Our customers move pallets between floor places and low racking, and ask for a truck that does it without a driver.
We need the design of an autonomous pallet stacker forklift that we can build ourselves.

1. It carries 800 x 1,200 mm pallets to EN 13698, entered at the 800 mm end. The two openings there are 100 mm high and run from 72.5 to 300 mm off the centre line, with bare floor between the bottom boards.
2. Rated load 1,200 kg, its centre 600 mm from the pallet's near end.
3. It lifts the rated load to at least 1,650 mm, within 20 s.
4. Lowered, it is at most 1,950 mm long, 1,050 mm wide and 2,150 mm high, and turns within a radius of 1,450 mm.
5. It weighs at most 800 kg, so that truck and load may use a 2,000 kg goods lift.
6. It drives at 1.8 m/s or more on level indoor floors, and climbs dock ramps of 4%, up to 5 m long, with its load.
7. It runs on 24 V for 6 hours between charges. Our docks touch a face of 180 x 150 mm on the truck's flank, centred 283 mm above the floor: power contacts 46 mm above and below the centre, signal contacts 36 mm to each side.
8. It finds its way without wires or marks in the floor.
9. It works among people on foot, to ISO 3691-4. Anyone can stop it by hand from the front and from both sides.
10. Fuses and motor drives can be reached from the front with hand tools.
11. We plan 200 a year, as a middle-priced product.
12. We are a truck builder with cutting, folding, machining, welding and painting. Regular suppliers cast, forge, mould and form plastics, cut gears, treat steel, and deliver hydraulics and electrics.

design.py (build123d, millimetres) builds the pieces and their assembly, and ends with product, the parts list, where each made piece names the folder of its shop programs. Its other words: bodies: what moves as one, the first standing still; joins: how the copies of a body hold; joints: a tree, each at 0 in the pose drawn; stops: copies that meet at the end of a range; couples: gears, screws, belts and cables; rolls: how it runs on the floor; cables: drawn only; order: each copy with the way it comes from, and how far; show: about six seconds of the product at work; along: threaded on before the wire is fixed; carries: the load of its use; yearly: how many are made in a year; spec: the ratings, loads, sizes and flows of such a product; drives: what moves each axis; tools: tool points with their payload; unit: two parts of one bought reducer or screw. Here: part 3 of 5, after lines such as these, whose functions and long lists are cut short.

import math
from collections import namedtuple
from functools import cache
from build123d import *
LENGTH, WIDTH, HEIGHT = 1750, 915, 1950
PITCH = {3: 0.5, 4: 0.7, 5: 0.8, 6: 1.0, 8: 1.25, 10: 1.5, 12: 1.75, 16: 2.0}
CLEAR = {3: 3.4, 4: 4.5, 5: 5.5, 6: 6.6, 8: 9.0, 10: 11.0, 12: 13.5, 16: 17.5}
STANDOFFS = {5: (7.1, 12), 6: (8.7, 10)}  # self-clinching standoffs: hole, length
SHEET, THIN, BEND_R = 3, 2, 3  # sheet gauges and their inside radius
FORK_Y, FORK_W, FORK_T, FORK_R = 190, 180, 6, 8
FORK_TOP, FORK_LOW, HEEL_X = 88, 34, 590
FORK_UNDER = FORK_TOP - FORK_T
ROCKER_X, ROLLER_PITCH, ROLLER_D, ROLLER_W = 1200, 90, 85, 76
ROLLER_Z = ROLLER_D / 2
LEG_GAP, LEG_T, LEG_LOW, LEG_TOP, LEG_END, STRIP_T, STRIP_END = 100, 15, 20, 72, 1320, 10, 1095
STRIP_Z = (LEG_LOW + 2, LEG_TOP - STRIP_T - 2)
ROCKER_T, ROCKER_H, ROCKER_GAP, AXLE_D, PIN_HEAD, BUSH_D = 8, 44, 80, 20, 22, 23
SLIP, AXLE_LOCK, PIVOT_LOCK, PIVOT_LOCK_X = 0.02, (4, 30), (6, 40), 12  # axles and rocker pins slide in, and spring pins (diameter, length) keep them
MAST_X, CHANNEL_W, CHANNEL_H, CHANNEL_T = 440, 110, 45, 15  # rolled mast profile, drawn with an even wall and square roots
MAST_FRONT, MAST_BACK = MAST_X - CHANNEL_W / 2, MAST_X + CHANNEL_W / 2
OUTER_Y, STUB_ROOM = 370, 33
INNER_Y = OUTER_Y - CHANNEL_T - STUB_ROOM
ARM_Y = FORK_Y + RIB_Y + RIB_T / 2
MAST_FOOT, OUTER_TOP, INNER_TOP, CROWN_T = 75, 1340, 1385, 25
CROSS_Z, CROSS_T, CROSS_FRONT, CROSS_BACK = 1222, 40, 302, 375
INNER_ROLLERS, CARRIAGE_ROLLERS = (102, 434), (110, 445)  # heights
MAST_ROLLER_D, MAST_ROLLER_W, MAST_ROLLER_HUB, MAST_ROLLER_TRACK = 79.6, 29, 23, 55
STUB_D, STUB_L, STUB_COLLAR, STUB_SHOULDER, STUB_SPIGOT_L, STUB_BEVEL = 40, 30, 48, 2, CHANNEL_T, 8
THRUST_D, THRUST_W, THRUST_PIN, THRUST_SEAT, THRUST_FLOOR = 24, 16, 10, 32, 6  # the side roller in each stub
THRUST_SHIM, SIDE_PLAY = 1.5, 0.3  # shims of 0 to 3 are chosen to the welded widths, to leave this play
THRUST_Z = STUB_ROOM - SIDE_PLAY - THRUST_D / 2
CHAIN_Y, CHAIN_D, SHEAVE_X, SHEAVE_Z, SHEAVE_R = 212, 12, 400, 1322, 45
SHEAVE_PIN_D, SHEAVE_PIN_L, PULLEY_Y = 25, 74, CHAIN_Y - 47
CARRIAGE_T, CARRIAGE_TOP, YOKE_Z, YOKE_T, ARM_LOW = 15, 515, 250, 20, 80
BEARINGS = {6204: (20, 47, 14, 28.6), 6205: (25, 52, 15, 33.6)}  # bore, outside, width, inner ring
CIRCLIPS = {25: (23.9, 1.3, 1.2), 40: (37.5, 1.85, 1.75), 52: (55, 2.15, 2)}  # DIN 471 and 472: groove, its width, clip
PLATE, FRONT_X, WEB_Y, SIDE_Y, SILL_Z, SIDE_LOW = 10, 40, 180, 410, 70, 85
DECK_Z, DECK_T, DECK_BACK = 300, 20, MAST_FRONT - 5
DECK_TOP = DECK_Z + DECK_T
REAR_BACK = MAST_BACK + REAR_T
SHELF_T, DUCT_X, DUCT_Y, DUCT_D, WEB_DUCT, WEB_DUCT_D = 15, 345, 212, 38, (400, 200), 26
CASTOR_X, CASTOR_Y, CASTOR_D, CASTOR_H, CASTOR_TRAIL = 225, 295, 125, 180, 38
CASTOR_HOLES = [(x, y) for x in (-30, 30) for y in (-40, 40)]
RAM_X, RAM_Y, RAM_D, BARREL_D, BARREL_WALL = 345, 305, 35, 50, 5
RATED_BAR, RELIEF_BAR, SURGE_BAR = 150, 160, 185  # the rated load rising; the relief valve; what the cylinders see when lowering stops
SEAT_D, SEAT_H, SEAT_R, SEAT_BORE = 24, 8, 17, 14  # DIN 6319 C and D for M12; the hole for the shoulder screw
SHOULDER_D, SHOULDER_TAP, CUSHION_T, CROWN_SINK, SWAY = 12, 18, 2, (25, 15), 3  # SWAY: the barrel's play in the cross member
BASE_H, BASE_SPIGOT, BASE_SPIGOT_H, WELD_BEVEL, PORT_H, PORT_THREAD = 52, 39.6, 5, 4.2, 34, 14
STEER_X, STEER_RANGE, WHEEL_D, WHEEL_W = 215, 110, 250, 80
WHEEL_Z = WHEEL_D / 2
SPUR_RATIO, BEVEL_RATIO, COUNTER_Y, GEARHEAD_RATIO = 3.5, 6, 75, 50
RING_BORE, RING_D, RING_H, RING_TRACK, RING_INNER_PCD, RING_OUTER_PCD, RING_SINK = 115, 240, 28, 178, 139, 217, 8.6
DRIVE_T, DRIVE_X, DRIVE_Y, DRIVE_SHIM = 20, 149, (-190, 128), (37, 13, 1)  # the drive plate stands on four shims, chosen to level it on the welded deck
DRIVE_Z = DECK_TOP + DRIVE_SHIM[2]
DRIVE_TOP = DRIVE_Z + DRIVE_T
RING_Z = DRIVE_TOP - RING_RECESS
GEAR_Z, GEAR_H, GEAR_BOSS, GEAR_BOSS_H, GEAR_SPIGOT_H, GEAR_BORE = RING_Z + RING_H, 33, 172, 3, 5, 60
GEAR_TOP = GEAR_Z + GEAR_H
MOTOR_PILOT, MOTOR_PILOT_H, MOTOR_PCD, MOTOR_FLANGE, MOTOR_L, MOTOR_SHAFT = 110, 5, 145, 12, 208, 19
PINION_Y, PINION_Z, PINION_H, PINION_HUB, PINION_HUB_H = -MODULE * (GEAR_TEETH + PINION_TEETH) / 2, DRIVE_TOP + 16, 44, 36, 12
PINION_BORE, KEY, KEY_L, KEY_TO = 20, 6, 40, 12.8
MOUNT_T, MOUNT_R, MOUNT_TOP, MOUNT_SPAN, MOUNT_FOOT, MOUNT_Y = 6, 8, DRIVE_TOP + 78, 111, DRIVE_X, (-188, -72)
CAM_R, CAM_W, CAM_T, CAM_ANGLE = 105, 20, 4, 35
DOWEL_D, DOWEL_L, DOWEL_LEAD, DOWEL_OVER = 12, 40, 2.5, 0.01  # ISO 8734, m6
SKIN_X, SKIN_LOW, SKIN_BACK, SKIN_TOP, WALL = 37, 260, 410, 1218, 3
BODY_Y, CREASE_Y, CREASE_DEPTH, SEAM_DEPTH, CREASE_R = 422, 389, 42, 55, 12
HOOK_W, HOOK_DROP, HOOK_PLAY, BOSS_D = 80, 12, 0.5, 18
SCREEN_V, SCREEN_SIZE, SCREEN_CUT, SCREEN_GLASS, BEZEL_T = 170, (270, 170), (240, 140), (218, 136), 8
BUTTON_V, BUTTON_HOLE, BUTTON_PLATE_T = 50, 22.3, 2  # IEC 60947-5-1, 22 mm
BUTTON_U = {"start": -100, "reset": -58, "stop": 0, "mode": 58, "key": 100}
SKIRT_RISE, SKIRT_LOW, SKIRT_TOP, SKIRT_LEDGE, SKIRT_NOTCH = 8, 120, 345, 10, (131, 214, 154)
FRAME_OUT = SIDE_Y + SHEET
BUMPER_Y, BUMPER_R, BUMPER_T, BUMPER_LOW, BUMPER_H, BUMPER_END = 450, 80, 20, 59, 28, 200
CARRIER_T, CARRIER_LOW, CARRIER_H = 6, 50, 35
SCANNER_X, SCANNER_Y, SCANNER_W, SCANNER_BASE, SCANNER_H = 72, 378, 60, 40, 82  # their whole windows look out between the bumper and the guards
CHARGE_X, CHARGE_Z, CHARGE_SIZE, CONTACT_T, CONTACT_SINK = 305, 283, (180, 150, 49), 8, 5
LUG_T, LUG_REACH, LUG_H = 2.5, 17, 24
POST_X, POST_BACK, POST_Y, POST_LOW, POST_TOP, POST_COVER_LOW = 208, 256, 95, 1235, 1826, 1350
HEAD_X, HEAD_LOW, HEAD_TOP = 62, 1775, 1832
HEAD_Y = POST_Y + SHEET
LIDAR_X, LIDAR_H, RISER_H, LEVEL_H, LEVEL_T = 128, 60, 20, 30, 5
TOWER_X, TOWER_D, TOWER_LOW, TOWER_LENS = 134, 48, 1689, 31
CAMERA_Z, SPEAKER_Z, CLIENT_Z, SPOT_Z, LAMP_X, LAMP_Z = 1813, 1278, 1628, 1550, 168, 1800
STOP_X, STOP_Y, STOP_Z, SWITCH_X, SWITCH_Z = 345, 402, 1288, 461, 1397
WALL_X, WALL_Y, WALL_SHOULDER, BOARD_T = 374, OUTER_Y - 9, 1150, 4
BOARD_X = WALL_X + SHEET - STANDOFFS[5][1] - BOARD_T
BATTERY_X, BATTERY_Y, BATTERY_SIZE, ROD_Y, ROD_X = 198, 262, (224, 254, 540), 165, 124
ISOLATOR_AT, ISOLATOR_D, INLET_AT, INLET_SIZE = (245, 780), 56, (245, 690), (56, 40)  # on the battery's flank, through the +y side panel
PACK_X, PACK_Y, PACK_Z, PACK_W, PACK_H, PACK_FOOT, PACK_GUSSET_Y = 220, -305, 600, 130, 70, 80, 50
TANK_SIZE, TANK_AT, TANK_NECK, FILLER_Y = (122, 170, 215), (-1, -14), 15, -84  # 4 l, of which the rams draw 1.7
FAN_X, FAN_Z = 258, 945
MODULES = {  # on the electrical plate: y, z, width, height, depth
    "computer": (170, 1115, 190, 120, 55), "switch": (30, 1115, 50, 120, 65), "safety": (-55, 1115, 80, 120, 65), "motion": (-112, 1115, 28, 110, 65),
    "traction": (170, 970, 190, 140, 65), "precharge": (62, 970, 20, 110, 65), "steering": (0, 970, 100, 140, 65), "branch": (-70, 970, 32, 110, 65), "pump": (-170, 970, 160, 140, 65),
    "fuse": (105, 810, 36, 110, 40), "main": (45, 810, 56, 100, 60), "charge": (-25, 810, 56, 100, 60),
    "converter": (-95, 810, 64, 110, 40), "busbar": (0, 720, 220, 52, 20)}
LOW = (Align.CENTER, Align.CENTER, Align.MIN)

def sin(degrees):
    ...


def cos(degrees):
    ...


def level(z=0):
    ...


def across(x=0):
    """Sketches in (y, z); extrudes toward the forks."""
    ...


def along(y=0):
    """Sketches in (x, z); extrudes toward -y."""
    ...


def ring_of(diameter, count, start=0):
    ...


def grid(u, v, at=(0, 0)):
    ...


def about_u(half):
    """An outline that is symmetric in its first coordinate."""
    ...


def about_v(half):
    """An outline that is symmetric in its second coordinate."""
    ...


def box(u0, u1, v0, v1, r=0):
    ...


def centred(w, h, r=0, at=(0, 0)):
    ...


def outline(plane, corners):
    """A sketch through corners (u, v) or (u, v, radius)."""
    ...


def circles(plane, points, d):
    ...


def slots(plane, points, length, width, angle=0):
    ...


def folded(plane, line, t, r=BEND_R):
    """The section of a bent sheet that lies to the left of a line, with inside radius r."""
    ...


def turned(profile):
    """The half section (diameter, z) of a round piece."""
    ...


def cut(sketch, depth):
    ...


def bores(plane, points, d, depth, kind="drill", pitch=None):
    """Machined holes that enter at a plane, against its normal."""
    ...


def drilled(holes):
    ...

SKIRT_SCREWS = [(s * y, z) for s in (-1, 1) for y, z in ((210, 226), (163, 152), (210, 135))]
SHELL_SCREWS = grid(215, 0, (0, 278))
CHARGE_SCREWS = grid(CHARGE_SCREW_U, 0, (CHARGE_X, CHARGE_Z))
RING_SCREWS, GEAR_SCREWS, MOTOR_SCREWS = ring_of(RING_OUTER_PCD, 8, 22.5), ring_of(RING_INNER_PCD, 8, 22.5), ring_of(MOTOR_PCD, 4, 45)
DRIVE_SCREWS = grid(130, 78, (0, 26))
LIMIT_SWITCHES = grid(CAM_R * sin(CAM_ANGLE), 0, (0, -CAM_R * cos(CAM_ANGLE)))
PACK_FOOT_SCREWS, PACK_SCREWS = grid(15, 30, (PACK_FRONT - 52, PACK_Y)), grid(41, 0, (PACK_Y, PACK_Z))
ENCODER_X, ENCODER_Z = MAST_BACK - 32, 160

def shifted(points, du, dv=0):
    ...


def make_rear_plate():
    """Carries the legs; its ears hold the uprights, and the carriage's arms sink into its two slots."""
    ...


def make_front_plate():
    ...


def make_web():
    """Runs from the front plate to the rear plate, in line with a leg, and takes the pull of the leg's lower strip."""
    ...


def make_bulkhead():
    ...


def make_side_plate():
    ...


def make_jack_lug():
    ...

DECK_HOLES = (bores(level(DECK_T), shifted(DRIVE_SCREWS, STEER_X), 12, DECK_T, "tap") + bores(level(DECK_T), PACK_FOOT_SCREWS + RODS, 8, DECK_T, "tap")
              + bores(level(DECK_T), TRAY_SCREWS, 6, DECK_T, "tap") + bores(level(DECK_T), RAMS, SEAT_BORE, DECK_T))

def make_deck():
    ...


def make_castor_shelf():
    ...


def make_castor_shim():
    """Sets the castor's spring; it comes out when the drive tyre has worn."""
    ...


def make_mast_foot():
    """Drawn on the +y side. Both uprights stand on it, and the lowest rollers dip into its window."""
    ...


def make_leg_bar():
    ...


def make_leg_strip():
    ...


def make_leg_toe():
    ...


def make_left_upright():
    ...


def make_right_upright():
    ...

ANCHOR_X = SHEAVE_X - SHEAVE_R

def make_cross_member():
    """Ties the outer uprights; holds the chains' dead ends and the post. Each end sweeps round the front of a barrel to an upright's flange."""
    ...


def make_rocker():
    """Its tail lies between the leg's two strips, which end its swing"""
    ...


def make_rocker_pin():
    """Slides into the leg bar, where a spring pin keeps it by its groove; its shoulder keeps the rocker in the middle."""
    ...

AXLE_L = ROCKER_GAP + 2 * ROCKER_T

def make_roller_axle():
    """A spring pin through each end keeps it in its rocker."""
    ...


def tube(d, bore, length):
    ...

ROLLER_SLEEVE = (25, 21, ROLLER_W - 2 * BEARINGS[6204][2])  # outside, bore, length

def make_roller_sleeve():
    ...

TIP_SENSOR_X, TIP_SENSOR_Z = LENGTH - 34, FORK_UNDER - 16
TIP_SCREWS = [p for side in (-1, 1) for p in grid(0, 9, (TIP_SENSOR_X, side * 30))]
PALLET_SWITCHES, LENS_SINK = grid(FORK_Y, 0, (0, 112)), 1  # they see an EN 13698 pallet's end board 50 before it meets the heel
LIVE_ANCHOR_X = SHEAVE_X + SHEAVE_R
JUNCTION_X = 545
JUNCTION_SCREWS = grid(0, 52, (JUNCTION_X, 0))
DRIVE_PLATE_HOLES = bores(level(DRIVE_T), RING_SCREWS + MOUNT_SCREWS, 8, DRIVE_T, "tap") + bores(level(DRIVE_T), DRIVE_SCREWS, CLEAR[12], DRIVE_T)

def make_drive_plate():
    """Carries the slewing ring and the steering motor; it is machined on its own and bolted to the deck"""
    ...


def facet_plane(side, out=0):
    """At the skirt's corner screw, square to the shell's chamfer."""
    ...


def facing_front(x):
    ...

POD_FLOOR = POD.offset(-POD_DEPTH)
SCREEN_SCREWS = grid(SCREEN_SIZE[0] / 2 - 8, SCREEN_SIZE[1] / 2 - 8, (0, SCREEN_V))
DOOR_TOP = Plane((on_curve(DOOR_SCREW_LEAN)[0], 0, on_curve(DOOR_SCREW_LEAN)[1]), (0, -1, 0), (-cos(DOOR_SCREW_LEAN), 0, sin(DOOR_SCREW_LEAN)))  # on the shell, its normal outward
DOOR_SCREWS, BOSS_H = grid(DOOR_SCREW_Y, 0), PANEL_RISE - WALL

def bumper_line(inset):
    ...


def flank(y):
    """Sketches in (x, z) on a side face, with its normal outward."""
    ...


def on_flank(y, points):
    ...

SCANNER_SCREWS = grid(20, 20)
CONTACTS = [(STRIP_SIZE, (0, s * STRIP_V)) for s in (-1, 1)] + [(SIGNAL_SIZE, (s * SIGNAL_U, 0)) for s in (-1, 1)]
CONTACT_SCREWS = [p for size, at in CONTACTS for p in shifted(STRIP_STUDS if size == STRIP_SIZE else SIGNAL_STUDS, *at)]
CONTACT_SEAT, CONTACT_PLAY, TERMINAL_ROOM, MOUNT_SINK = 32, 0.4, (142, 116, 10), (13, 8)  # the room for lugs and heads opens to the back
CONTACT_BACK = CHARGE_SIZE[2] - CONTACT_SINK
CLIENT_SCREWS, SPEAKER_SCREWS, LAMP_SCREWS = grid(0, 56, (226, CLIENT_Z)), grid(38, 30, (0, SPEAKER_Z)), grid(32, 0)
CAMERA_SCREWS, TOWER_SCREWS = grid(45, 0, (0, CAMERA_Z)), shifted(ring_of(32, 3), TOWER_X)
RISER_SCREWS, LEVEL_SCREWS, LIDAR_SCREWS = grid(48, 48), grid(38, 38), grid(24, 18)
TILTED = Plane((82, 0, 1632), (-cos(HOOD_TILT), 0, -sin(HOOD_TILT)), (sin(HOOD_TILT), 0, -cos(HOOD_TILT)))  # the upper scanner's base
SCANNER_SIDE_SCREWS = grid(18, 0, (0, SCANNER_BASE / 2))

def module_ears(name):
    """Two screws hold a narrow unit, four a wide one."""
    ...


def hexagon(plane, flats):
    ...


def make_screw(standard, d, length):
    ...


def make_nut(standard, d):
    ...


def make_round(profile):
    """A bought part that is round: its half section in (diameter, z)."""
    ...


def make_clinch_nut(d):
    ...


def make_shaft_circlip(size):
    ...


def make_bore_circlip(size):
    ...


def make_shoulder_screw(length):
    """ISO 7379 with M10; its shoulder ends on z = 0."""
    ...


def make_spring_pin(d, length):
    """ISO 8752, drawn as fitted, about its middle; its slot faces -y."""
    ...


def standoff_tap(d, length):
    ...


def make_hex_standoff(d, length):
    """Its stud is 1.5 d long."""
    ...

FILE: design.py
def make_cable_lug():
    """Its palm lies on z = 0; its barrel stands square to it."""
    with BuildPart() as lug:
        extrude(slots(level(), [(-LUG_REACH / 2, 0)], LUG_REACH + 16, 16), LUG_T)
        extrude(circles(level(), [(-LUG_REACH, 0)], 10), LUG_H)
        cut(circles(level(), [(0, 0)], 8.4), LUG_T)
        cut(circles(level(LUG_H), [(-LUG_REACH, 0)], 7), 13)
    return lug.part


def make_bearing_inner(number):
    bore, _, width, shoulder = BEARINGS[number]
    return tube(shoulder, bore, width)


def make_bearing_outer(number):
    _, outside, width, shoulder = BEARINGS[number]
    return tube(outside, shoulder + 0.1, width)


def race(bore, outside, width, track, inner):
    d, mid, h = track + (-0.1 if inner else 0.1), width / 2, width / 5
    far = bore if inner else outside
    return [(far, 0), (d, 0), (d, mid - h), (d + 2 * h, mid), (d, mid + h), (d, width), (far, width)]


def make_mast_roller(inner):
    """The tyre overhangs the inner ring, and covers the circlip."""
    section = race(STUB_D, MAST_ROLLER_D, MAST_ROLLER_HUB, MAST_ROLLER_TRACK, inner)
    return make_round(section if inner else section[:-2] + [(d, MAST_ROLLER_W) for d, _ in section[-2:]])


def make_thrust_carrier():
    """Drawn in its stub; its pin lies along x."""
    low, reach = THRUST_FLOOR + THRUST_SHIM, THRUST_W / 2 + 0.2
    with BuildPart() as carrier:
        revolve(turned([(0, low), (THRUST_SEAT - 1, low), (THRUST_SEAT, low + 0.5), (THRUST_SEAT, STUB_L), (0, STUB_L)]), Axis.Z)
        cut(circles(across(), [(0, THRUST_Z)], THRUST_D + 0.6), reach)
        extrude(circles(across(), [(0, THRUST_Z)], THRUST_PIN), reach, both=True)
    return carrier.part


def make_slewing_ring(inner):
    with BuildPart() as ring:
        revolve(turned(race(RING_BORE, RING_D, RING_H, RING_TRACK, inner)), Axis.Z)
        cut(circles(level(), GEAR_SCREWS if inner else RING_SCREWS, CLEAR[8]), RING_H)
        if not inner:
            cut(circles(level(RING_H), RING_SCREWS, 14), RING_SINK)
    return ring.part


def make_roller_core():
    _, seat, width, _ = BEARINGS[6204]
    half, tight = ROLLER_W / 2, seat - 0.014  # N7
    return make_round(about_v([(41, half - width), (tight, half - width), (tight, half), (60, half)]))


def make_roller_tyre():
    return make_round(box(60, ROLLER_D, -ROLLER_W / 2, ROLLER_W / 2)[:1] + [(ROLLER_D, -ROLLER_W / 2, 3), (ROLLER_D, ROLLER_W / 2, 3), (60, ROLLER_W / 2)])


CASTOR_AXLE = (-CASTOR_TRAIL, CASTOR_D / 2 - CASTOR_H)


def make_castor_plate():
    with BuildPart() as plate:
        extrude(outline(level(), centred(85, 100, 7.5)), -3)
        cut(circles(level(), CASTOR_HOLES, CLEAR[8]), 3)
        revolve(turned([(0, -3), (46, -3), (59, -7.9), (12, -7.9), (12, -17.2), (18, -17.2), (12, -20.2), (0, -20.2)]), Axis.Z)  # upper race and king pin
    return plate.part


def make_castor_fork():
    x, z = CASTOR_AXLE
    with BuildPart() as fork:
        extrude(folded(across(), [(25, z - 20), (25, -14), (-25, -14), (-25, z - 20)], 3, 4.5), CASTOR_D, both=True)
        extrude(outline(along(), [(64, -10), (-32, -10), (x - 14, z - 13, 9), (x + 10, z - 13, 9), (64, -80, 10)]), CASTOR_D, both=True, mode=Mode.INTERSECT)
        revolve(turned([(0, -14), (64, -14), (59, -8), (0, -8)]), Axis.Z)  # lower race
        cut(circles(level(), [(0, 0)], 12.2), 20)
        extrude(circles(level(-15), [(44, 0)], 36), -55)  # spring
        for at in (CASTOR_AXLE, (44, -72)):
            extrude(circles(along(), [at], 10), 25, both=True)
            for y in (-25, 25):
                extrude(hexagon(Plane((at[0], y, at[1]), (1, 0, 0), (0, y, 0)), 16), 6.5)
    return fork.part


CASTOR_WHEEL = about_v([(10.2, 21.8), (22, 21.8), (22, 8), (82, 8), (92, 18.5), (CASTOR_D, 18.5, 6)])

def make_chain_anchor(stud):
    """Leaf chain anchor: a slotted head on an M16 stud."""
    with BuildPart() as anchor:
        extrude(outline(along(), [(-9, 0), (9, 0), (9, 27, 7), (-9, 27, 7)]), 11, both=True)
        extrude(circles(level(), [(0, 0)], 16), -stud)
        cut(outline(along(), box(-10, 10, 10, 30)), CHAIN_D / 2 + 0.2)
        extrude(circles(along(), [(0, 18)], 5), 13, both=True)
    return anchor.part


def make_stop_dowel():
    """Its lead stands on z = 0."""
    d = DOWEL_D + DOWEL_OVER
    return make_round([(0, 0), (d - 2 * DOWEL_LEAD * math.tan(math.radians(15)), 0), (d, DOWEL_LEAD), (d, DOWEL_L, 1), (0, DOWEL_L)])


def make_parallel_key():
    with BuildPart() as key:
        extrude(slots(across(), [(0, 0)], KEY_L, KEY, 90), KEY)
    return key.part


def make_hose_valve():
    """Hose-burst valve with its hose tail; a captive ring under its hexagon seals the ISO 9974 port."""
    with BuildPart() as valve:
        revolve(turned([(0, -12), (PORT_THREAD, -12), (PORT_THREAD, 14), (17, 14), (17, 30), (0, 30)]), Axis.Z)
        extrude(hexagon(level(), 19), 12)
        Hole(3)
    return valve.part


def make_bleed_plug():
    """A captive ring under its collar seals the ISO 9974 port."""
    with BuildPart() as plug:
        revolve(turned([(0, -8), (8, -8), (8, 0), (12, 0), (12, 3.5), (11, 4), (0, 4)]), Axis.Z)
        cut(hexagon(level(4), 4), 4)
    return plug.part


def make_cable_gland():
    with BuildPart() as gland:
        revolve(turned([(0, -7), (12, -7), (12, 7), (15, 7), (15, 21, 4), (0, 21)]), Axis.Z)
        extrude(hexagon(level(), 15), 5)
        extrude(hexagon(level(7), 15.1), 8)
        Hole(3.1)
    return gland.part


def make_grommet(hole, bore, t):
    return make_round([(bore, 2.5), (hole + 4, 2.5, 1), (hole + 4, 0), (hole, 0), (hole, -t), (hole + 2, -t), (hole - 1, -t - 3), (bore, -t - 3)])


# ---------------------------------------------------------------- bought drive units

WHEEL_SCREWS, HUB_Y = ring_of(80, 5, 90), 20
WHEEL_SIDE = Plane((0, 0, WHEEL_Z), (1, 0, 0), (0, 1, 0))  # its normal runs along the axle, toward the gearbox
GEAR_CASE_TAPS = bores(level(RING_Z), GEAR_SCREWS, 8, 20, "blind")
OUTPUT_TAPS = bores(along(HUB_Y), shifted(WHEEL_SCREWS, 0, WHEEL_Z), 12, 22, "tap")


def hull(plane, discs):
    """The outline round two circles (v, diameter) on a sketch's second axis."""
    (v0, d0), (v1, d1) = discs
    lean = math.degrees(math.asin((d0 - d1) / 2 / (v1 - v0)))
    with BuildSketch(plane) as sketch:
        for v, d in discs:
            with Locations((0, v)):
                Circle(d / 2)
        Polygon(*about_u([(d / 2 * cos(lean), v + d / 2 * sin(lean)) for v, d in discs]), align=None)
    return sketch.sketch


def make_gear_case():
    with BuildPart() as case:
        extrude(hull(level(WHEEL_D + 6), [(0, 164), (COUNTER_Y, 130)]), 40)
        extrude(circles(level(WHEEL_D + 46), [(0, 0)], 164), RING_Z - WHEEL_D - 46)
        extrude(circles(level(RING_Z), [(0, 0)], RING_BORE - 0.05), 6)
        extrude(hull(along(112), [(WHEEL_Z, 160), (WHEEL_D - 8, 104)]), 64)
        extrude(hull(level(WHEEL_D + 13), [(0, 60), (COUNTER_Y, 120)]), 26, mode=Mode.SUBTRACT)  # spur stage
        extrude(hull(along(102), [(WHEEL_Z, 142), (175, 60)]), 48, mode=Mode.SUBTRACT)  # bevel stage
        extrude(circles(level(180), [(0, COUNTER_Y)], 25.1), 113, mode=Mode.SUBTRACT)
        extrude(circles(level(WHEEL_D + 30), [(0, 0)], 30.1), GEAR_Z - WHEEL_D, mode=Mode.SUBTRACT)
        extrude(circles(along(108), [(0, WHEEL_Z)], 40.1), 70, mode=Mode.SUBTRACT)
        drilled(GEAR_CASE_TAPS)
    return case.part


def make_input_pinion():
    top, socket = GEAR_TOP - 14, 27
    with BuildPart() as pinion:
        revolve(turned([(0, 266), (33, 266), (33, 288.9), (30, 288.9), (30, RING_Z + 6.1), (38, RING_Z + 6.1), (38, top), (MOTOR_SHAFT, top), (MOTOR_SHAFT, top - socket), (0, top - socket)]), Axis.Z)
        cut(outline(level(top), box(0, 12.3, -KEY / 2, KEY / 2)), socket)
    return pinion.part


COUNTERSHAFT = [(0, 172), (18, 172), (24, 191), (24, 198), (25, 198), (25, 263.1), (50, 263.1), (50, 267), (116, 267), (116, 287), (25, 287), (25, 292.9), (0, 292.9)]


def make_output_shaft():
    with BuildPart() as shaft:
        with BuildSketch(Plane.YZ):
            Polygon(*[(y, WHEEL_Z + d / 2) for d, y in [(0, 9), (49.95, 9), (49.95, HUB_Y), (108, HUB_Y), (108, 42), (56, 42), (56, 47.9), (40, 47.9), (40, 54.1),
                                                         (132, 54.1), (132, 62.5), (94, 65), (60, 65), (40, 70), (40, 107.9), (0, 107.9)]], align=None)
        revolve(axis=Axis((0, 0, WHEEL_Z), (0, 1, 0)))
        drilled(OUTPUT_TAPS)
    return shaft.part


def make_wheel_rim():
    half = WHEEL_W / 2
    with BuildPart() as rim:
        revolve(turned([(50, 8), (178, 8), (184, -half), (200, -half), (200, half), (184, half), (178, HUB_Y), (50, HUB_Y)]), Axis.Z)
        cut(circles(level(), [(u, -v) for u, v in WHEEL_SCREWS], CLEAR[12]), WHEEL_W)
    return rim.part


WHEEL_TYRE = about_v([(200, WHEEL_W / 2), (WHEEL_D, WHEEL_W / 2, 8)])
BRAKE_Z, BRAKE_H, TERMINAL_X, TERMINAL_TOP = MOTOR_L, 48, 78, 195  # over the motor's flange


def make_traction_stator():
    with BuildPart() as motor:
        extrude(outline(level(), centred(130, 130, 19)), MOTOR_FLANGE)
        cut(circles(level(), MOTOR_SCREWS, CLEAR[8]), MOTOR_FLANGE)
        revolve(turned([(0, 1 - MOTOR_PILOT_H), (MOTOR_PILOT - 0.05, 1 - MOTOR_PILOT_H), (MOTOR_PILOT - 0.05, MOTOR_FLANGE), (116, MOTOR_FLANGE), (116, MOTOR_L - 16), (128, MOTOR_L - 16), (128, MOTOR_L), (0, MOTOR_L)]), Axis.Z)
        with BuildSketch(level(MOTOR_FLANGE + 14)):  # cooling ribs
            with PolarLocations(60, 24, 7.5):
                Rectangle(8, 4)
        extrude(amount=MOTOR_L - MOTOR_FLANGE - 30)
        extrude(outline(level(TERMINAL_TOP), box(50, 94, -32, 32, 6)), -60)
        revolve(turned([(0, -6), (25.1, -6), (25.1, 22), (71, 22), (71, MOTOR_L - 26), (25.1, MOTOR_L - 26), (25.1, MOTOR_L), (0, MOTOR_L)]), Axis.Z, mode=Mode.SUBTRACT)
    return motor.part


def make_traction_rotor():
    with BuildPart() as rotor:
        revolve(turned([(0, -40), (MOTOR_SHAFT, -40), (MOTOR_SHAFT, -6), (25, -6), (25, 22.1), (70, 22.1), (70, MOTOR_L - 26.1), (25, MOTOR_L - 26.1), (25, MOTOR_L), (20, MOTOR_L),
                        (20, BRAKE_Z + BRAKE_H - 4), (10, BRAKE_Z + BRAKE_H - 4), (10, BRAKE_Z + BRAKE_H + 18), (0, BRAKE_Z + BRAKE_H + 18)]), Axis.Z)
        extrude(outline(level(-38), box(0, 12, -KEY / 2, KEY / 2)), 24)  # its key
    return rotor.part


BRAKE_BODY = [(104, 0), (128, 0), (128, BRAKE_H - 1), (126, BRAKE_H), (22, BRAKE_H), (22, 24), (46, 24), (46, 10.6), (104, 10.6)]
BRAKE_DISC = [(20, 0.3), (100, 0.3), (100, 10.3), (42, 10.3), (42, 20), (20, 20)]
MOTOR_ENCODER = [(10.2, 0), (64, 0), (64, 4), (58, 4), (58, 36, 3), (0, 36), (0, 20), (10.2, 20)]
GEARHEAD_FLANGE, STEERING_MOTOR_TOP = 10, 225
STEERING_SHAFT_TAPS = bores(Plane((0, 0, PINION_Z + 0.5 - MOUNT_TOP), z_dir=(0, 0, -1)), [(0, 0)], 8, 19, "blind")


def make_steering_motor():
    with BuildPart() as motor:
        extrude(outline(level(), centred(88, 88, 6)), GEARHEAD_FLANGE)
        cut(circles(level(), ring_of(100, 4, 45), CLEAR[6]), GEARHEAD_FLANGE)
        revolve(turned([(0, -3), (60, -3), (60, 0), (80, 0), (80, 78), (64, 90), (0, 90)]), Axis.Z)
        extrude(outline(level(90), centred(60, 60, 8)), STEERING_MOTOR_TOP - 90)
        extrude(outline(level(STEERING_MOTOR_TOP - 50), box(28, 46, -20, 20, 3)), 30)  # sockets
        revolve(turned([(0, -3), (25.1, -3), (25.1, 20), (40.2, 20), (40.2, 30.2), (0, 30.2)]), Axis.Z, mode=Mode.SUBTRACT)
    return motor.part


def make_steering_shaft():
    end, shoulder = PINION_Z + 0.5 - MOUNT_TOP, PINION_Z + PINION_H - MOUNT_TOP
    with BuildPart() as shaft:
        revolve(turned([(0, end), (PINION_BORE - 1, end), (PINION_BORE - 0.02, end + 0.5), (PINION_BORE - 0.02, shoulder), (25, shoulder), (25, 20.1), (40, 20.1), (40, 30.1), (0, 30.1)]), Axis.Z)
        extrude(slots(across(6.5), [(0, (end + shoulder) / 2)], KEY_L, KEY, 90), KEY, mode=Mode.SUBTRACT)
        drilled(STEERING_SHAFT_TAPS)
    return shaft.part


PACK_BOLTS, PACK_FLANGE, TANK_SPIGOT, TANK_PAD = grid(55, 55), 8, 110, 60
TANK_SCREWS = [Plane((TANK_PAD * cos(a), TANK_PAD * sin(a), -TANK_NECK / 2), (0, 0, 1), (cos(a), sin(a), 0)) for a in (45, 135, 225, 315)]  # round the tank's neck
PACK_TAPS = (bores(facing_front(-PACK_W / 2), shifted(PACK_SCREWS, -PACK_Y, -PACK_Z), 10, 20, "blind")
             + [b for at in TANK_SCREWS for b in bores(Plane(Pos(0, 0, -PACK_H / 2) * at.offset(TANK_SPIGOT / 2 - TANK_PAD).location), [(0, 0)], 5, 10, "blind")]
             + bores(level(PACK_H / 2), PACK_BOLTS, 6, 15, "blind") + bores(flank(PACK_W / 2), [(0, 0)], PORT_THREAD, 15, "blind", 1.5))  # the last is the gauge port
PACK_PORTS, PACK_SPIGOT, LOWERING_Y = grid(32, 0, (0, PACK_W / 2 + 24)), 6, 40


def make_pack_manifold():
    with BuildPart() as manifold:
        Box(PACK_W, PACK_W, PACK_H)
        extrude(circles(flank(PACK_W / 2), [(x, 0) for x, _ in PACK_PORTS], 19), 34)  # two elbows with hose tails
        extrude(circles(level(), PACK_PORTS, 17), -40)
        cut(circles(level(PACK_H / 2), [(0, 0)], 90), PACK_SPIGOT)
        extrude(circles(level(-PACK_H / 2), [(0, 0)], TANK_SPIGOT - 0.1), 1 - TANK_NECK)  # with the tank's O-ring
        extrude(circles(across(PACK_W / 2), [(LOWERING_Y, 8)], 36), 36)  # lowering valve
        extrude(hexagon(across(PACK_W / 2).shift_origin((PACK_W / 2, -30, 0)), 22), 24)  # relief valve
        drilled(PACK_TAPS)
    return manifold.part


def make_pack_motor():
    with BuildPart() as motor:
        revolve(turned([(0, -PACK_SPIGOT), (90, -PACK_SPIGOT), (90, 0), (120, 0), (120, 14), (114, 14), (114, 185), (118, 185), (118, 210, 12), (0, 210)]), Axis.Z)
        extrude(outline(level(), centred(PACK_W, PACK_W, 10)), PACK_FLANGE)
        cut(circles(level(), PACK_BOLTS, CLEAR[6]), PACK_FLANGE)
        extrude(circles(level(210), grid(0, 25), 10), 16)  # terminals
    return motor.part


def make_pack_tank():
    """Its neck is screwed to the manifold's spigot; the filler stands on its top, behind the side frame's window."""
    with BuildPart() as tank:
        extrude(outline(level(-TANK_NECK), centred(*TANK_SIZE[:2], 14, TANK_AT)), -TANK_SIZE[2])
        fillet(tank.faces().sort_by(Axis.Z)[0].edges(), 8)
        extrude(circles(level(), [(0, 0)], TANK_SPIGOT + 6), -TANK_NECK)
        for at in TANK_SCREWS:
            extrude(circles(at, [(0, 0)], 12), -4)
            cut(circles(at, [(0, 0)], CLEAR[5]), 8)
        cut(circles(level(), [(0, 0)], TANK_SPIGOT), TANK_NECK)
        extrude(circles(level(-TANK_NECK), [(0, FILLER_Y)], 24), TANK_NECK + 35)
        extrude(circles(level(35), [(0, FILLER_Y)], 32), 18)  # cap with breather and dipstick
    return tank.part


SENSOR_L = 42


def make_pressure_sensor():
    """A captive ring under its hexagon seals the ISO 9974 port."""
    with BuildPart() as sensor:
        revolve(turned([(0, -12), (PORT_THREAD, -12), (PORT_THREAD, 0), (18, 0), (18, SENSOR_L - 10), (12, SENSOR_L - 10), (12, SENSOR_L), (0, SENSOR_L)]), Axis.Z)
        extrude(hexagon(level(), 19), 10)
    return sensor.part


# ---------------------------------------------------------------- bought electrics

BATTERY_POSTS, BATTERY_SOCKET = grid(0, 40, (50, 30)), (50, -55)


def make_battery():
    w, d, h = BATTERY_SIZE
    with BuildPart() as battery:
        extrude(outline(level(), centred(w, d, 6)), h)
        chamfer(battery.faces().sort_by(Axis.Z)[0].edges(), 3)
        cut(outline(level(), centred(w - 40, d - 40, 10)), 5)
        extrude(circles(level(h), BATTERY_POSTS, 24), 16)
        extrude(circles(level(h), [BATTERY_SOCKET], 16), 16)
        for y in (-50, 50):  # lifting eyes
            extrude(circles(across(-45), [(y, h + 15)], 36), 4, both=True)
            cut(circles(across(-45), [(y, h + 17)], 20), 4)
        isolator, inlet = shifted([ISOLATOR_AT, INLET_AT], -BATTERY_X, -DECK_TOP - SHEET)
        face = BODY_Y - BATTERY_Y + 2
        extrude(circles(along(face), [isolator], ISOLATOR_D), face - d / 2)
        extrude(outline(along(face), centred(14, 52, 5, isolator)), -18)  # its handle
        extrude(outline(along(face), centred(*INLET_SIZE, 4, inlet)), face - d / 2)
        extrude(outline(along(face), centred(INLET_SIZE[0] - 6, INLET_SIZE[1] - 6, 4, inlet)), -5)  # its cap
    return battery.part


SOCKET_RISE, SOCKET_V = 8, 26


def make_module(name):
    """A unit for the electrical plate: mounting ears, a row of sockets, and ribs on the drives."""
    w, h, depth = MODULES[name][2:]
    with BuildPart() as unit:
        extrude(outline(level(), centred(w, h, 3)), 4)
        extrude(outline(level(4), centred(w, max(h - 26, 24), 3)), depth - 4)
        extrude(outline(level(depth), centred(w - 8, 24, 2, (0, socket_v(name)))), SOCKET_RISE)
        if w < 100 and h < 120:  # input below, output above
            extrude(outline(level(depth), centred(w - 8, 24, 2, (0, -socket_v(name)))), SOCKET_RISE)
        if w >= 100 and h > 100:
            with BuildSketch(level(depth)):
                with Locations((0, 15)):
                    with GridLocations(12, 0, w // 12 - 1, 1):
                        Rectangle(3, h - 60)
            extrude(amount=SOCKET_RISE)
        cut(circles(level(), module_ears(name), CLEAR[4]), 4)
    return unit.part


def socket_v(name):
    return min(SOCKET_V - MODULES[name][3] / 2, 0)


def make_fan():
    with BuildPart() as fan:
        extrude(outline(level(), centred(120, 120, 8)), 25)
        cut(circles(level(), [(0, 0)], 116), 25)
        cut(circles(level(), grid(52.5, 52.5), CLEAR[4]), 25)
        Cylinder(22, 23, align=LOW)
        with PolarLocations(40, 4):
            Box(40, 6, 3, align=LOW)
        with PolarLocations(38, 7):
            with Locations(Location((0, 0, 14), (35, 0, 0))):
                Box(35, 24, 1.5)
    return fan.part


SCANNER_TAPS = (bores(Plane((0, 0, 0), z_dir=(0, 0, -1)), SCANNER_SCREWS, 4, 8, "blind")
                + [b for y in (-SCANNER_W / 2, SCANNER_W / 2) for b in bores(flank(y), SCANNER_SIDE_SCREWS, 4, 8, "blind")])
SCANNER_PLUG = (-SCANNER_W / 2 - 8, 0, SCANNER_BASE)
SCANNER_OPTICS = [(0, SCANNER_BASE), (54, SCANNER_BASE), (54, SCANNER_BASE + 5), (46, SCANNER_BASE + 7), (52, SCANNER_H - 4), (52, SCANNER_H, 2), (0, SCANNER_H)]


def make_scanner_base():
    with BuildPart() as base:
        extrude(outline(level(), centred(SCANNER_W, SCANNER_W, 6)), SCANNER_BASE)
        extrude(outline(level(15), box(SCANNER_PLUG[0] - 8, 0, -14, 14, 4)), SCANNER_BASE - 15)
        drilled(SCANNER_TAPS)
    return base.part


LIDAR_BODY = 33
LIDAR_TAPS = bores(Plane((0, 0, 0), (1, 0, 0), (0, 0, -1)), LIDAR_SCREWS, 3, 6, "blind")


def make_lidar_body():
    with BuildPart() as body:
        extrude(outline(level(), centred(65, 65, 8)), LIDAR_BODY - 8)
        loft([outline(level(LIDAR_BODY - 8), centred(65, 65, 8)), outline(level(LIDAR_BODY), centred(52, 52, 14))], ruled=True)
        extrude(circles(across(32), [(0, 13)], 14), 12)
        drilled(LIDAR_TAPS)
    return body.part


LIDAR_DOME = [(0, LIDAR_BODY), (44, LIDAR_BODY), (44, LIDAR_H, 21), (0, LIDAR_H)]
CAMERA_TAPS = bores(across(), grid(45, 0), 4, 8, "blind")


def make_camera():
    with BuildPart() as camera:
        extrude(outline(across(), centred(110, 32, 6)), -50)
        fillet(camera.faces().sort_by(Axis.X)[0].edges(), 3)
        cut(outline(across(-50), centred(94, 20, 8)), 1.5)
        cut(circles(across(-50), [(-32, 0), (0, 0), (32, 0)], 12), 4)
        drilled(CAMERA_TAPS)
    return camera.part


TOWER_H = HEAD_TOP - SHEET - TOWER_LOW
TOWER_TAPS = bores(level(), shifted(TOWER_SCREWS, -TOWER_X), 4, 9, "blind")
TOWER_LAMP = [(0, -TOWER_H), (TOWER_D + 2, -TOWER_H, 3), (TOWER_D + 2, TOWER_LENS - TOWER_H), (0, TOWER_LENS - TOWER_H)]


def make_tower_body():
    with BuildPart() as body:
        extrude(circles(level(), [(0, 0)], TOWER_D), TOWER_LENS - TOWER_H)
        drilled(TOWER_TAPS)
    return body.part


BEAM = Plane((0, -14, 40), (1, 0, 0), (0, -sin(45), cos(45)))  # a lamp's middle, facing out and down


def make_lamp_body():
    with BuildPart() as lamp:
        extrude(outline(level(), centred(78, 24, 6)), SHEET)
        cut(circles(level(), LAMP_SCREWS, CLEAR[4]), SHEET)
        extrude(outline(level(), centred(22, 18, 3)), 30)
        extrude(outline(BEAM, centred(50, 48, 7)), 21, both=True)
        add(make_lamp_lens(), mode=Mode.SUBTRACT)
    return lamp.part


def make_lamp_lens():
    with BuildPart() as lens:
        extrude(outline(BEAM.offset(19), centred(44, 42, 5)), 4)
        extrude(outline(BEAM.offset(19), centred(47, 45, 6)), -2)  # its rim lies behind the bezel
    return lens.part


SPEAKER_TAPS = bores(across(), shifted(SPEAKER_SCREWS, 0, -SPEAKER_Z), 4, 7.5, "tap")


def make_speaker():
    with BuildPart() as speaker:
        extrude(outline(across(), centred(94, 82, 4)), -10)
        extrude(circles(across(), [(0, 0)], 56), 24)
        cut(slots(across(-10), [(0, 7 * k) for k in range(-4, 5)], 60, 2.5), 1.5)
        drilled(SPEAKER_TAPS)
    return speaker.part


CLIENT_T = 24


def make_client():
    with BuildPart() as client:
        extrude(outline(level(), centred(48, 135, 4, (6, 0))), CLIENT_T)
        cut(circles(level(), grid(0, 56), CLEAR[4]), CLIENT_T)
        cut(circles(level(CLIENT_T), grid(0, 56), 8), 4)
    return client.part


SCREEN_TAPS = bores(Plane((0, 0, 0), (1, 0, 0), (0, 0, -1)), shifted(SCREEN_SCREWS, 0, -SCREEN_V), 4, 6, "tap")
SCREEN_DEEP = 36


def make_screen_case():
    with BuildPart() as case:
        extrude(outline(level(), centred(*SCREEN_SIZE, 6)), BEZEL_T)
        chamfer(case.faces().sort_by(Axis.Z)[-1].edges(), 1.5)
        cut(outline(level(BEZEL_T), centred(SCREEN_GLASS[0] + 3, SCREEN_GLASS[1] + 3)), 3)
        extrude(outline(level(), centred(SCREEN_CUT[0] - 2, SCREEN_CUT[1] - 2, 10)), -SCREEN_DEEP)
        drilled(SCREEN_TAPS)
    return case.part


def make_screen_glass():
    with BuildPart() as glass:
        extrude(outline(level(BEZEL_T - 3), centred(*SCREEN_GLASS)), 2)
    return glass.part


BUTTON_NECK = 15
STOP_COLLAR = [(0, -BUTTON_NECK), (22, -BUTTON_NECK), (22, 0), (44, 0), (44, 2), (30, 3), (30, 12), (0, 12)]
STOP_HEAD = [(0, 12), (18, 12), (18, 20), (40, 20, 1.5), (40, 39, 9), (0, 39)]
PUSH_BUTTON = [(0, -BUTTON_NECK), (22, -BUTTON_NECK), (22, 0), (29.5, 0), (29.5, 10, 1.5), (24, 10), (24, 9), (22, 9), (22, 12, 1), (0, 12)]


def make_key_switch():
    with BuildPart() as switch:
        revolve(turned(PUSH_BUTTON), Axis.Z)
        extrude(outline(across(), [(-4, 12), (4, 12), (4, 16), (11, 18, 2), (11, 34, 6), (-11, 34, 6), (-11, 18, 2), (-4, 16)]), 1.2, both=True)
    return switch.part


CONTACT_BLOCK_DEEP = 42


def make_contact_block():
    """The fixing ring with two contacts; it screws on behind the panel."""
    with BuildPart() as block:
        revolve(turned([(22, 0), (29, 0), (29, -20), (0, -20), (0, -BUTTON_NECK), (22, -BUTTON_NECK)]), Axis.Z)
        extrude(outline(level(-20), centred(20, 26, 1)), 20 - CONTACT_BLOCK_DEEP)
    return block.part


PROXIMITY_L = 40
PROXIMITY = [(0, 0), (12, 0), (12, PROXIMITY_L - 8), (9, PROXIMITY_L - 8), (9, PROXIMITY_L), (0, PROXIMITY_L)]
TIP_SENSOR_TAPS = bores(level(), shifted(TIP_SCREWS, -TIP_SENSOR_X), 4, 12, "blind")


def make_tip_sensor():
    with BuildPart() as sensor:
        extrude(outline(level(), box(-16, 18, -25, 25, 3)), -28)
        extrude(outline(level(), centred(14, 90, 3)), -15)  # its holder
        extrude(circles(across(18), [(0, TIP_SENSOR_Z - 2 - FORK_UNDER)], 12), 6)
        drilled(TIP_SENSOR_TAPS)
    return sensor.part


def make_height_encoder():
    with BuildPart() as encoder:
        extrude(outline(level(), centred(100, 64, 4)), 4)
        cut(circles(level(), grid(42, 0), CLEAR[6]), 4)
        extrude(outline(level(4), centred(62, 64, 8)), 56)
        extrude(circles(flank(32), [(0, MAST_BACK - ENCODER_X)], 12), 12)  # the wire's outlet
    return encoder.part


JUNCTION_H = 30


def make_junction():
    with BuildPart() as junction:
        extrude(outline(level(), centred(40, 120, 4)), 4)
        cut(circles(level(), shifted(JUNCTION_SCREWS, -JUNCTION_X), CLEAR[5]), 4)
        extrude(outline(level(4), centred(40, 88, 4)), JUNCTION_H - 4)
    return junction.part


def make_latch_bezel():
    with BuildPart() as bezel:
        extrude(slots(level(), [(0, 0)], 40, 21, 90), 4)
        cut(slots(level(4), [(0, 0)], 33, 14, 90), 2.5)
        Hole(CLEAR[6] / 2)
    return bezel.part


def make_bumper_edge():
    with BuildPart() as edge:
        extrude(folded(level(BUMPER_LOW), bumper_line(0), BUMPER_T, BUMPER_R - BUMPER_T), BUMPER_H)
        fillet([e for e in edge.edges() if abs((e @ 1 - e @ 0).Z) < 1 and e.length > BUMPER_T + 1 and (abs((e @ 0).Y) > BUMPER_Y - 1 or (e @ 0).X < 1)], 5)
    return edge.part


# ---------------------------------------------------------------- where each copy lies

SIDES = (-1, 1)
HOME, UNIT = Location(), Pos(STEER_X, 0, 0)
Piece = namedtuple("Piece", "make places entry")


def pair(y, x=0, z=0):
    return [Pos(x, s * y, z) for s in SIDES]


def facing(at, way):
    return Location(Plane(at, z_dir=way))


def axle(x, y, z, side=1):
    return Location(Plane((x, y, z), (1, 0, 0), (0, side, 0)))


def seats(plane, points):
    return [Location(plane) * Pos(p[0], p[1], 0) for p in points]


def flank_seats(y, points, sides=SIDES):
    return [at for s in sides for at in seats(flank(s * y), on_flank(s * y, points))]


def under(z, points):
    return [facing((*p, z), (0, 0, -1)) for p in points]


def raised(places, *heights):
    return [at * Pos(0, 0, z) for at in places for z in heights]


def flipped(places):
    return [at * Rot(180, 0, 0) for at in places]


def tapped(holes):
    return [{"male": False, "d": h.d, "pitch": h.pitch, "from": list(h.at), "to": list(Vector(h.at) + Vector(h.along) * h.depth)} for h in holes if h.pitch]


def thread(d, pitch, z0, z1, male=True):
    return [{"male": male, "d": d, "pitch": pitch, "from": [0, 0, z0], "to": [0, 0, z1]}]


def made(make, places, material, finish, **more):
    return Piece(make, places, {"folder": make.__name__.removeprefix("make_"), "material": material, "finish": finish, **more})


def bought(make, places, name, material, finish, grams, **more):
    return Piece(make, places, {"bought": name, "material": material, "finish": finish, "grams": grams, **more})


def screws(standard, d, length, places, finish="blackened steel"):
    """Those in the drive, steering, rams, mast and running gear are set with threadlocker"""
    return Piece(lambda: make_screw(standard, d, length), places, {"bought": f"{standard} M{d}x{length}", "finish": finish})


def nuts(standard, d, places, pitch=""):
    return Piece(lambda: make_nut(standard, d), places, {"bought": f"{standard} M{d}{pitch}"})


def clinch_nuts(d, places):
    return Piece(lambda: make_clinch_nut(d), places, {"bought": f"CLINCH M{d}"})


def grommets(hole, bore, t, places):
    return bought(lambda: make_grommet(hole, bore, t), places, f"rubber grommet, hole {hole}, bore {bore}, wall {t}", "rubber", "black rubber", round((hole**2 - bore**2) * (t + 7) / 1000))


def anchors(stud, places):
    return bought(lambda: make_chain_anchor(stud), places, f"leaf chain anchor M16 x {stud} for chain LH0844, with pin", "steel", "zinc steel", round(58 + 1.6 * stud), threads=thread(16, 2, -stud, -4))


def washers(places):
    return Piece(lambda: tube(*WASHER), places, {"bought": "ISO7089 M6"})


def spacers(d, length, places):
    outside = 2 * d
    return bought(lambda: tube(outside, d + 0.3, length), places, f"aluminium spacer {outside} x {d + 0.3} x {length}", "aluminium", "aluminium", round(0.006 * d * d * length, 1))


def weld_spacers(length, places):
    """For M6; welded to the piece that they stand off, with its hole as their guide."""
    return bought(lambda: tube(12, 7, length), places, f"steel weld spacer 12 x 7 x {length}", "steel", DARK, round(0.6 * length, 1))


def standoffs(d, places):
    hole, length = STANDOFFS[d]
    return Piece(lambda: tube(hole, d, length), places, {"bought": f"STANDOFF M{d}x{length}"})


def hex_standoffs(d, length, places):
    return bought(lambda: make_hex_standoff(d, length), places, f"hexagon standoff M{d} x {length}, male and female", "steel", "zinc steel", round(0.0066 * (d + 3) ** 2 * length),
                  threads=thread(d, PITCH[d], -1.5 * d, 0) + thread(d, PITCH[d], length, length - standoff_tap(d, length), False))


def shims(bore, outside, t, places):
    return bought(lambda: tube(outside, bore + 0.1, t), places, f"shim ring DIN 988 {bore} x {outside} x {t}", "spring steel", "steel", round(0.0062 * (outside**2 - bore**2) * t, 1))


def spring_pins(size, places):
    d, length = size
    return bought(lambda: make_spring_pin(d, length), places, f"slotted spring pin ISO 8752 {d} x {length}, heavy duty", "spring steel", "oiled spring steel", round(0.0037 * d * d * length, 1))


def shoulder_screws(length, places):
    return bought(lambda: make_shoulder_screw(length), places, f"shoulder screw ISO 7379 {SHOULDER_D} x {length}, M10", "steel", "blackened steel", 24 + 0.9 * length, threads=thread(10, 1.5, -16, 0))


def rounds(profile):
    return lambda: make_round(profile)


def bearing(ring, number, places):
    return Piece(lambda: ring(number), places, {"bought": f"BEARING {number}"})


def circlips(size, places):
    groove, width, t = CIRCLIPS[size]
    make, kind = (make_bore_circlip, "bore circlip DIN 472") if groove > size else (make_shaft_circlip, "shaft circlip DIN 471")
    return bought(lambda: make(size), places, f"{kind} {size} x {t}, groove {groove} x {width}", "spring steel", "blackened steel", round(size * t / 13, 1), flexible=True)


def on_plate(y, z):
    return Location(facing_front(BOARD_X)) * Pos(-y, z, 0)


def module(name, what, finish, grams):
    return bought(lambda: make_module(name), [on_plate(*MODULES[name][:2])], what, "aluminium" if grams > 700 else "PA6", finish, grams)


WASHER = (12, 6.4, 1.6)  # under the M6 screws on shell, skirt and charging block
LUG_WASHER, CUSHION = (18, 8.4, 2), (SEAT_D, SHOULDER_D - 0.5, 1.25 * CUSHION_T)  # the first is drawn pressed flat; the second as it stands free, and it grips its screw
DOOR_BOSS = [(5, 0), (BOSS_D, 0), (BOSS_D, 1.5), (10, 1.5), (10, BOSS_H), (5, BOSS_H)]
CAP, DOME, SUNK = "ISO4762", "ISO7380", "ISO10642"
S235, S355, DC01, C45 = "mild steel S235", "structural steel S355", "steel DC01", "steel C45"
BLUE, GREY, DARK, BLACK, AMBER = "#3b3f86 paint", "#5c5c5e paint", "#3c3c3e paint", "#29292b plastic", "#e0a530 plastic"

LEG_BARS = [s * FORK_Y + k * (LEG_GAP + LEG_T) / 2 for s in SIDES for k in SIDES]
LOAD_ROLLERS = [axle(ROCKER_X + k * ROLLER_PITCH / 2, s * FORK_Y, ROLLER_Z) for s in SIDES for k in SIDES]
ROCKER_PINS = [axle(ROCKER_X, s * FORK_Y + k * ROCKER_GAP / 2, ROLLER_Z, k) for s in SIDES for k in SIDES]
AXLE_LOCKS = [Pos(at.position + (0, k * (ROCKER_GAP + ROCKER_T) / 2, 0)) * Rot(0, 0, 90) for at in LOAD_ROLLERS for k in SIDES]
PIVOT_LOCKS = [Location((ROCKER_X + PIVOT_LOCK_X, y, ROLLER_Z), (0, 0, 90)) for y in LEG_BARS]
ROLLER_BEARINGS = raised(LOAD_ROLLERS, -ROLLER_W / 2, ROLLER_W / 2 - BEARINGS[6204][2])
CASTORS = pair(CASTOR_Y, CASTOR_X, CASTOR_H)
STUBS = [axle(MAST_X, s * y, z, s) for y, heights in ((INNER_Y, INNER_ROLLERS), (ARM_Y, CARRIAGE_ROLLERS)) for s in SIDES for z in heights]
THRUST_ROLLERS = [at * Location(across(-THRUST_W / 2)) * Pos(0, THRUST_Z, 0) for at in STUBS]
SHEAVES = [axle(SHEAVE_X, s * CHAIN_Y, SHEAVE_Z, -s) for s in SIDES]
PULLEY = axle(SHEAVE_X, CHAIN_Y - SHEAVE_PIN_L / 2, SHEAVE_Z, -1)
DEAD_ENDS, LIVE_ENDS = pair(CHAIN_Y, ANCHOR_X, CROSS_Z), pair(CHAIN_Y, LIVE_ANCHOR_X, YOKE_Z)
CYLINDERS = [Location((RAM_X, s * RAM_Y, 0), (0, 0, 90 - 90 * s)) for s in SIDES]
RAM_SEATS = raised(CYLINDERS, DECK_TOP) + flipped(raised(CYLINDERS, INNER_TOP))
GEARHEAD = Pos(STEER_X, PINION_Y, MOUNT_TOP)
TRACTION = Pos(STEER_X, 0, GEAR_TOP)
PACK = Pos(PACK_X, PACK_Y, PACK_Z)
BATTERY = Pos(BATTERY_X, BATTERY_Y, DECK_TOP + SHEET)
CORNERS = [Location((SCANNER_X, s * SCANNER_Y, CARRIER_LOW), (0, 0, 180 - 45 * s)) for s in SIDES]
SCANNERS = CORNERS + [Location(TILTED)]
CHARGER = Location(flank(-FRAME_OUT)) * Pos(CHARGE_X, CHARGE_Z, 0)

LUGS = flipped([CHARGER * Pos(*at, CONTACT_BACK) for _, at in CONTACTS[:2]])
LAMPS = flank_seats(HEAD_Y, [(LAMP_X, LAMP_Z)]) + seats(facing_front(POST_X), [(0, SPOT_Z)])
LIDAR_Z = HEIGHT - LIDAR_H
CONTROLS = {name: Location(POD_FLOOR) * Pos(u, BUTTON_V, BUTTON_PLATE_T) for name, u in BUTTON_U.items()}
SIDE_STOPS = flank_seats(STOP_Y, [(STOP_X, STOP_Z)])
CONTACT_BLOCKS = raised(CONTROLS.values(), -BUTTON_PLATE_T - WALL) + raised(SIDE_STOPS, -SHEET)
SCREEN = Location(POD_FLOOR) * Pos(0, SCREEN_V, 0)
PROXIMITY_SWITCHES = [Pos(STEER_X + x, y, GEAR_TOP + CAM_T + 2) for x, y in LIMIT_SWITCHES]
MAST_SWITCH = facing((SWITCH_X, -OUTER_Y + 9, SWITCH_Z), (0, -1, 0))
HEEL_SWITCHES = [facing((HEEL_X - LENS_SINK, y, z), (-1, 0, 0)) for y, z in PALLET_SWITCHES]
FAN = axle(FAN_X, -SIDE_Y, FAN_Z)
SHELL_SEATS, SKIRT_SEATS = seats(facing_front(SKIN_X), SHELL_SCREWS), seats(facing_front(SKIN_X - SKIRT_RISE), SKIRT_SCREWS)
CONTACT_SEATS = flipped([CHARGER * Pos(*p, CONTACT_SEAT) for p in CONTACT_SCREWS])
BLOCK_SEATS = flank_seats(FRAME_OUT + CHARGE_SIZE[2] - MOUNT_SINK[1], CHARGE_SCREWS, [-1])
CORNER_SCREWS = [Location(facet_plane(s)) for s in SIDES]
DOOR_BOSSES = seats(DOOR_TOP, DOOR_SCREWS)

GEARBOX = "right-angle drive gearbox, spur and bevel, 21:1, 330 N m, 1000 kg on the wheel, oil-filled with taper roller bearings and lip seals"
MOTOR = "traction servo motor 24 V 1.75 kW, 5.6 N m, 3250 rpm, 90 A, with spring brake 16 N m 24 V and safety encoder, two outputs"
STEERING = f"steering servo motor 24 V 400 W, 1.27 N m, 3000 rpm, absolute safety encoder with two outputs, with planetary gearbox {GEARHEAD_RATIO}:1"
POWER_PACK = f"hydraulic power pack 24 V 3 kW, 7 l/min at {RATED_BAR} bar, relief {RELIEF_BAR} bar, check valve, proportional lowering valve, gauge port, 4 l tank with top filler"
SLEWING = "four-point slewing ring bearing 115 x 240 x 28, sealed, static 135 kN"
CASTOR = "spring-loaded swivel castor, polyurethane wheel 125 x 37, holes 60 x 80, preload 500 N, travel 15, 200 kg"
MAST_ROLLER = f"mast roller bearing {STUB_D} x {MAST_ROLLER_D} x {MAST_ROLLER_W}, sealed, static 56 kN"
THRUST = f"side thrust insert {THRUST_SEAT} for a mast roller, roller {THRUST_D} x {THRUST_W} on needles, sealed, static 14 kN"
SEAT = "spherical washer and conical seat DIN 6319 C and D for M12, hardened"
ROLLER = "polyurethane load roller 85 x 76 for two 6204 bearings, 600 kg"
WHEEL = "polyurethane drive wheel 250 x 80, low hysteresis, 5 holes on 80, 1000 kg"
SCANNER = "safety laser scanner 24 V 4 W, 270 degrees, two outputs, switched fields"
LIDAR, TOWER = "3D lidar 24 V 7 W, 360 degrees, Ethernet", "signal tower 24 V 3 W, three colours, with buzzer, brass inserts"
LAMP, TOUCHSCREEN = "LED warning spot lamp 24 V 6 W on a swivel foot", "touchscreen 10.1 inch 24 V 12 W, Ethernet, brass inserts"
STOP = "emergency stop button 22 mm, 40 mm head, twist release"
BUTTON_THREAD, SWITCH_THREAD = thread(22, 1.5, -BUTTON_NECK, -0.5), thread(12, 1, 0, PROXIMITY_L - 8)

PIECES = {
    # chassis
    "Rear plate": made(make_rear_plate, [Pos(MAST_BACK, 0, 0)], S355, GREY),
    "Web": made(make_web, pair(WEB_Y + PLATE / 2), S355, DARK),
    "Bulkhead": made(make_bulkhead, [Pos(WALL_X - 10, 0, 0)], S235, DARK),
    "Front plate": made(make_front_plate, [Pos(FRONT_X, 0, 0)], S235, DARK),
    "Mast foot": made(make_mast_foot, [Location((MAST_X, 0, MAST_FOOT - SHELF_T), (0, 0, 90 - 90 * s)) for s in SIDES], S235, DARK),
    "Castor shelf": made(make_castor_shelf, pair(CASTOR_Y, CASTOR_X, CASTOR_H + THIN), S235, DARK),
    "Side plate": made(make_side_plate, pair(SIDE_Y - PLATE / 2), S235, BLUE),
    "Jack lug": made(make_jack_lug, [at for x in (271, 318) for at in pair(SIDE_Y - 1, x)], S235, DARK),
    "Deck": made(make_deck, [Pos(0, 0, DECK_Z)], S235, DARK, threads=tapped(DECK_HOLES)),
    "Leg bar": made(make_leg_bar, [Pos(0, y, 0) for y in LEG_BARS], S355, BLUE),
    "Leg strip": made(make_leg_strip, [at for z in STRIP_Z for at in pair(FORK_Y, REAR_BACK, z)], S355, BLUE),
    "Leg toe": made(make_leg_toe, pair(FORK_Y, LEG_END - STRIP_T), S235, BLUE),
    "Left upright": made(make_left_upright, [Pos(MAST_X, -OUTER_Y, MAST_FOOT)], S355, GREY),
    "Right upright": made(make_right_upright, [Location((MAST_X, OUTER_Y, MAST_FOOT), (0, 0, 180))], S355, GREY),
    "Cross member": made(make_cross_member, [Pos(0, 0, CROSS_Z)], S355, GREY),
    # load rollers and castors
    "Rocker": made(make_rocker, [Pos(ROCKER_X, s * FORK_Y + k * (ROCKER_GAP + ROCKER_T) / 2, ROLLER_Z) for s in SIDES for k in SIDES], S355, BLUE),
    "Rocker bush": bought(lambda: tube(BUSH_D, AXLE_D, ROCKER_T), ROCKER_PINS, "wrapped bush 20 x 23 x 8, PTFE lined", "steel", "bronze", 6),
    "Rocker pin": made(make_rocker_pin, ROCKER_PINS, C45, "blackened steel"),
    "Roller axle": made(make_roller_axle, raised(LOAD_ROLLERS, -AXLE_L / 2), C45, "blackened steel"),
    "Axle spring pin": spring_pins(AXLE_LOCK, AXLE_LOCKS),
    "Rocker spring pin": spring_pins(PIVOT_LOCK, PIVOT_LOCKS),
    "Roller shim": shims(AXLE_D, 28, 2, raised(LOAD_ROLLERS, -ROCKER_GAP / 2, ROLLER_W / 2)),
    "Roller sleeve": made(make_roller_sleeve, raised(LOAD_ROLLERS, -ROLLER_SLEEVE[2] / 2), S235, "zinc steel"),
    "Roller core": bought(make_roller_core, LOAD_ROLLERS, ROLLER, "steel", "steel", 810),
    "Roller tyre": bought(make_roller_tyre, LOAD_ROLLERS, ROLLER, "polyurethane", AMBER, 260),
    "Roller bearing inner ring": bearing(make_bearing_inner, 6204, ROLLER_BEARINGS),
    "Roller bearing outer ring": bearing(make_bearing_outer, 6204, ROLLER_BEARINGS),
    "Castor shim": made(make_castor_shim, CASTORS, "galvanised steel DX51D", "zinc steel"),
    "Castor plate": bought(make_castor_plate, CASTORS, CASTOR, "zinc steel", "zinc steel", 304),
    "Castor fork": bought(make_castor_fork, CASTORS, CASTOR, "zinc steel", "zinc steel", 1000),
    "Castor wheel": bought(rounds(CASTOR_WHEEL), [axle(CASTOR_X - CASTOR_TRAIL, s * CASTOR_Y, CASTOR_D / 2) for s in SIDES], CASTOR, "polyurethane", AMBER, 358),
    "Castor screw": screws(CAP, 8, 20, [at for s in SIDES for at in under(CASTOR_H - 3, shifted(CASTOR_HOLES, CASTOR_X, s * CASTOR_Y))]),
    # drive and steering
    "Drive plate": made(make_drive_plate, [Pos(STEER_X, 0, DRIVE_Z)], S235, "zinc steel", threads=tapped(DRIVE_PLATE_HOLES)),
    "Drive shim": bought(lambda: tube(*DRIVE_SHIM), seats(level(DECK_TOP), shifted(DRIVE_SCREWS, STEER_X)), "shim washer 13 x 37 x 1, from a set of 0.5 to 2", "steel", "steel", 7),
    "Drive screw": screws(CAP, 12, 40, seats(level(DRIVE_TOP), shifted(DRIVE_SCREWS, STEER_X))),
    "Slewing outer ring": bought(lambda: make_slewing_ring(False), [Pos(STEER_X, 0, RING_Z)], SLEWING, "bearing steel", "ground steel", 3970),
    "Slewing inner ring": bought(lambda: make_slewing_ring(True), [Pos(STEER_X, 0, RING_Z)], SLEWING, "bearing steel", "ground steel", 3100),
    "Ring screw": screws(CAP, 8, 35, seats(level(GEAR_Z - RING_SINK), shifted(RING_SCREWS, STEER_X))),
    "Gear case": bought(make_gear_case, [UNIT], GEARBOX, "cast iron", DARK, 14000, threads=tapped(GEAR_CASE_TAPS)),
    "Input pinion": bought(make_input_pinion, [UNIT], GEARBOX, "steel", "ground steel", 560),
    "Countershaft": bought(rounds(COUNTERSHAFT), [Pos(STEER_X, COUNTER_Y, 0)], GEARBOX, "steel", "ground steel", 2050),
    "Output shaft": bought(make_output_shaft, [UNIT], GEARBOX, "steel", "ground steel", 3300, threads=tapped(OUTPUT_TAPS)),
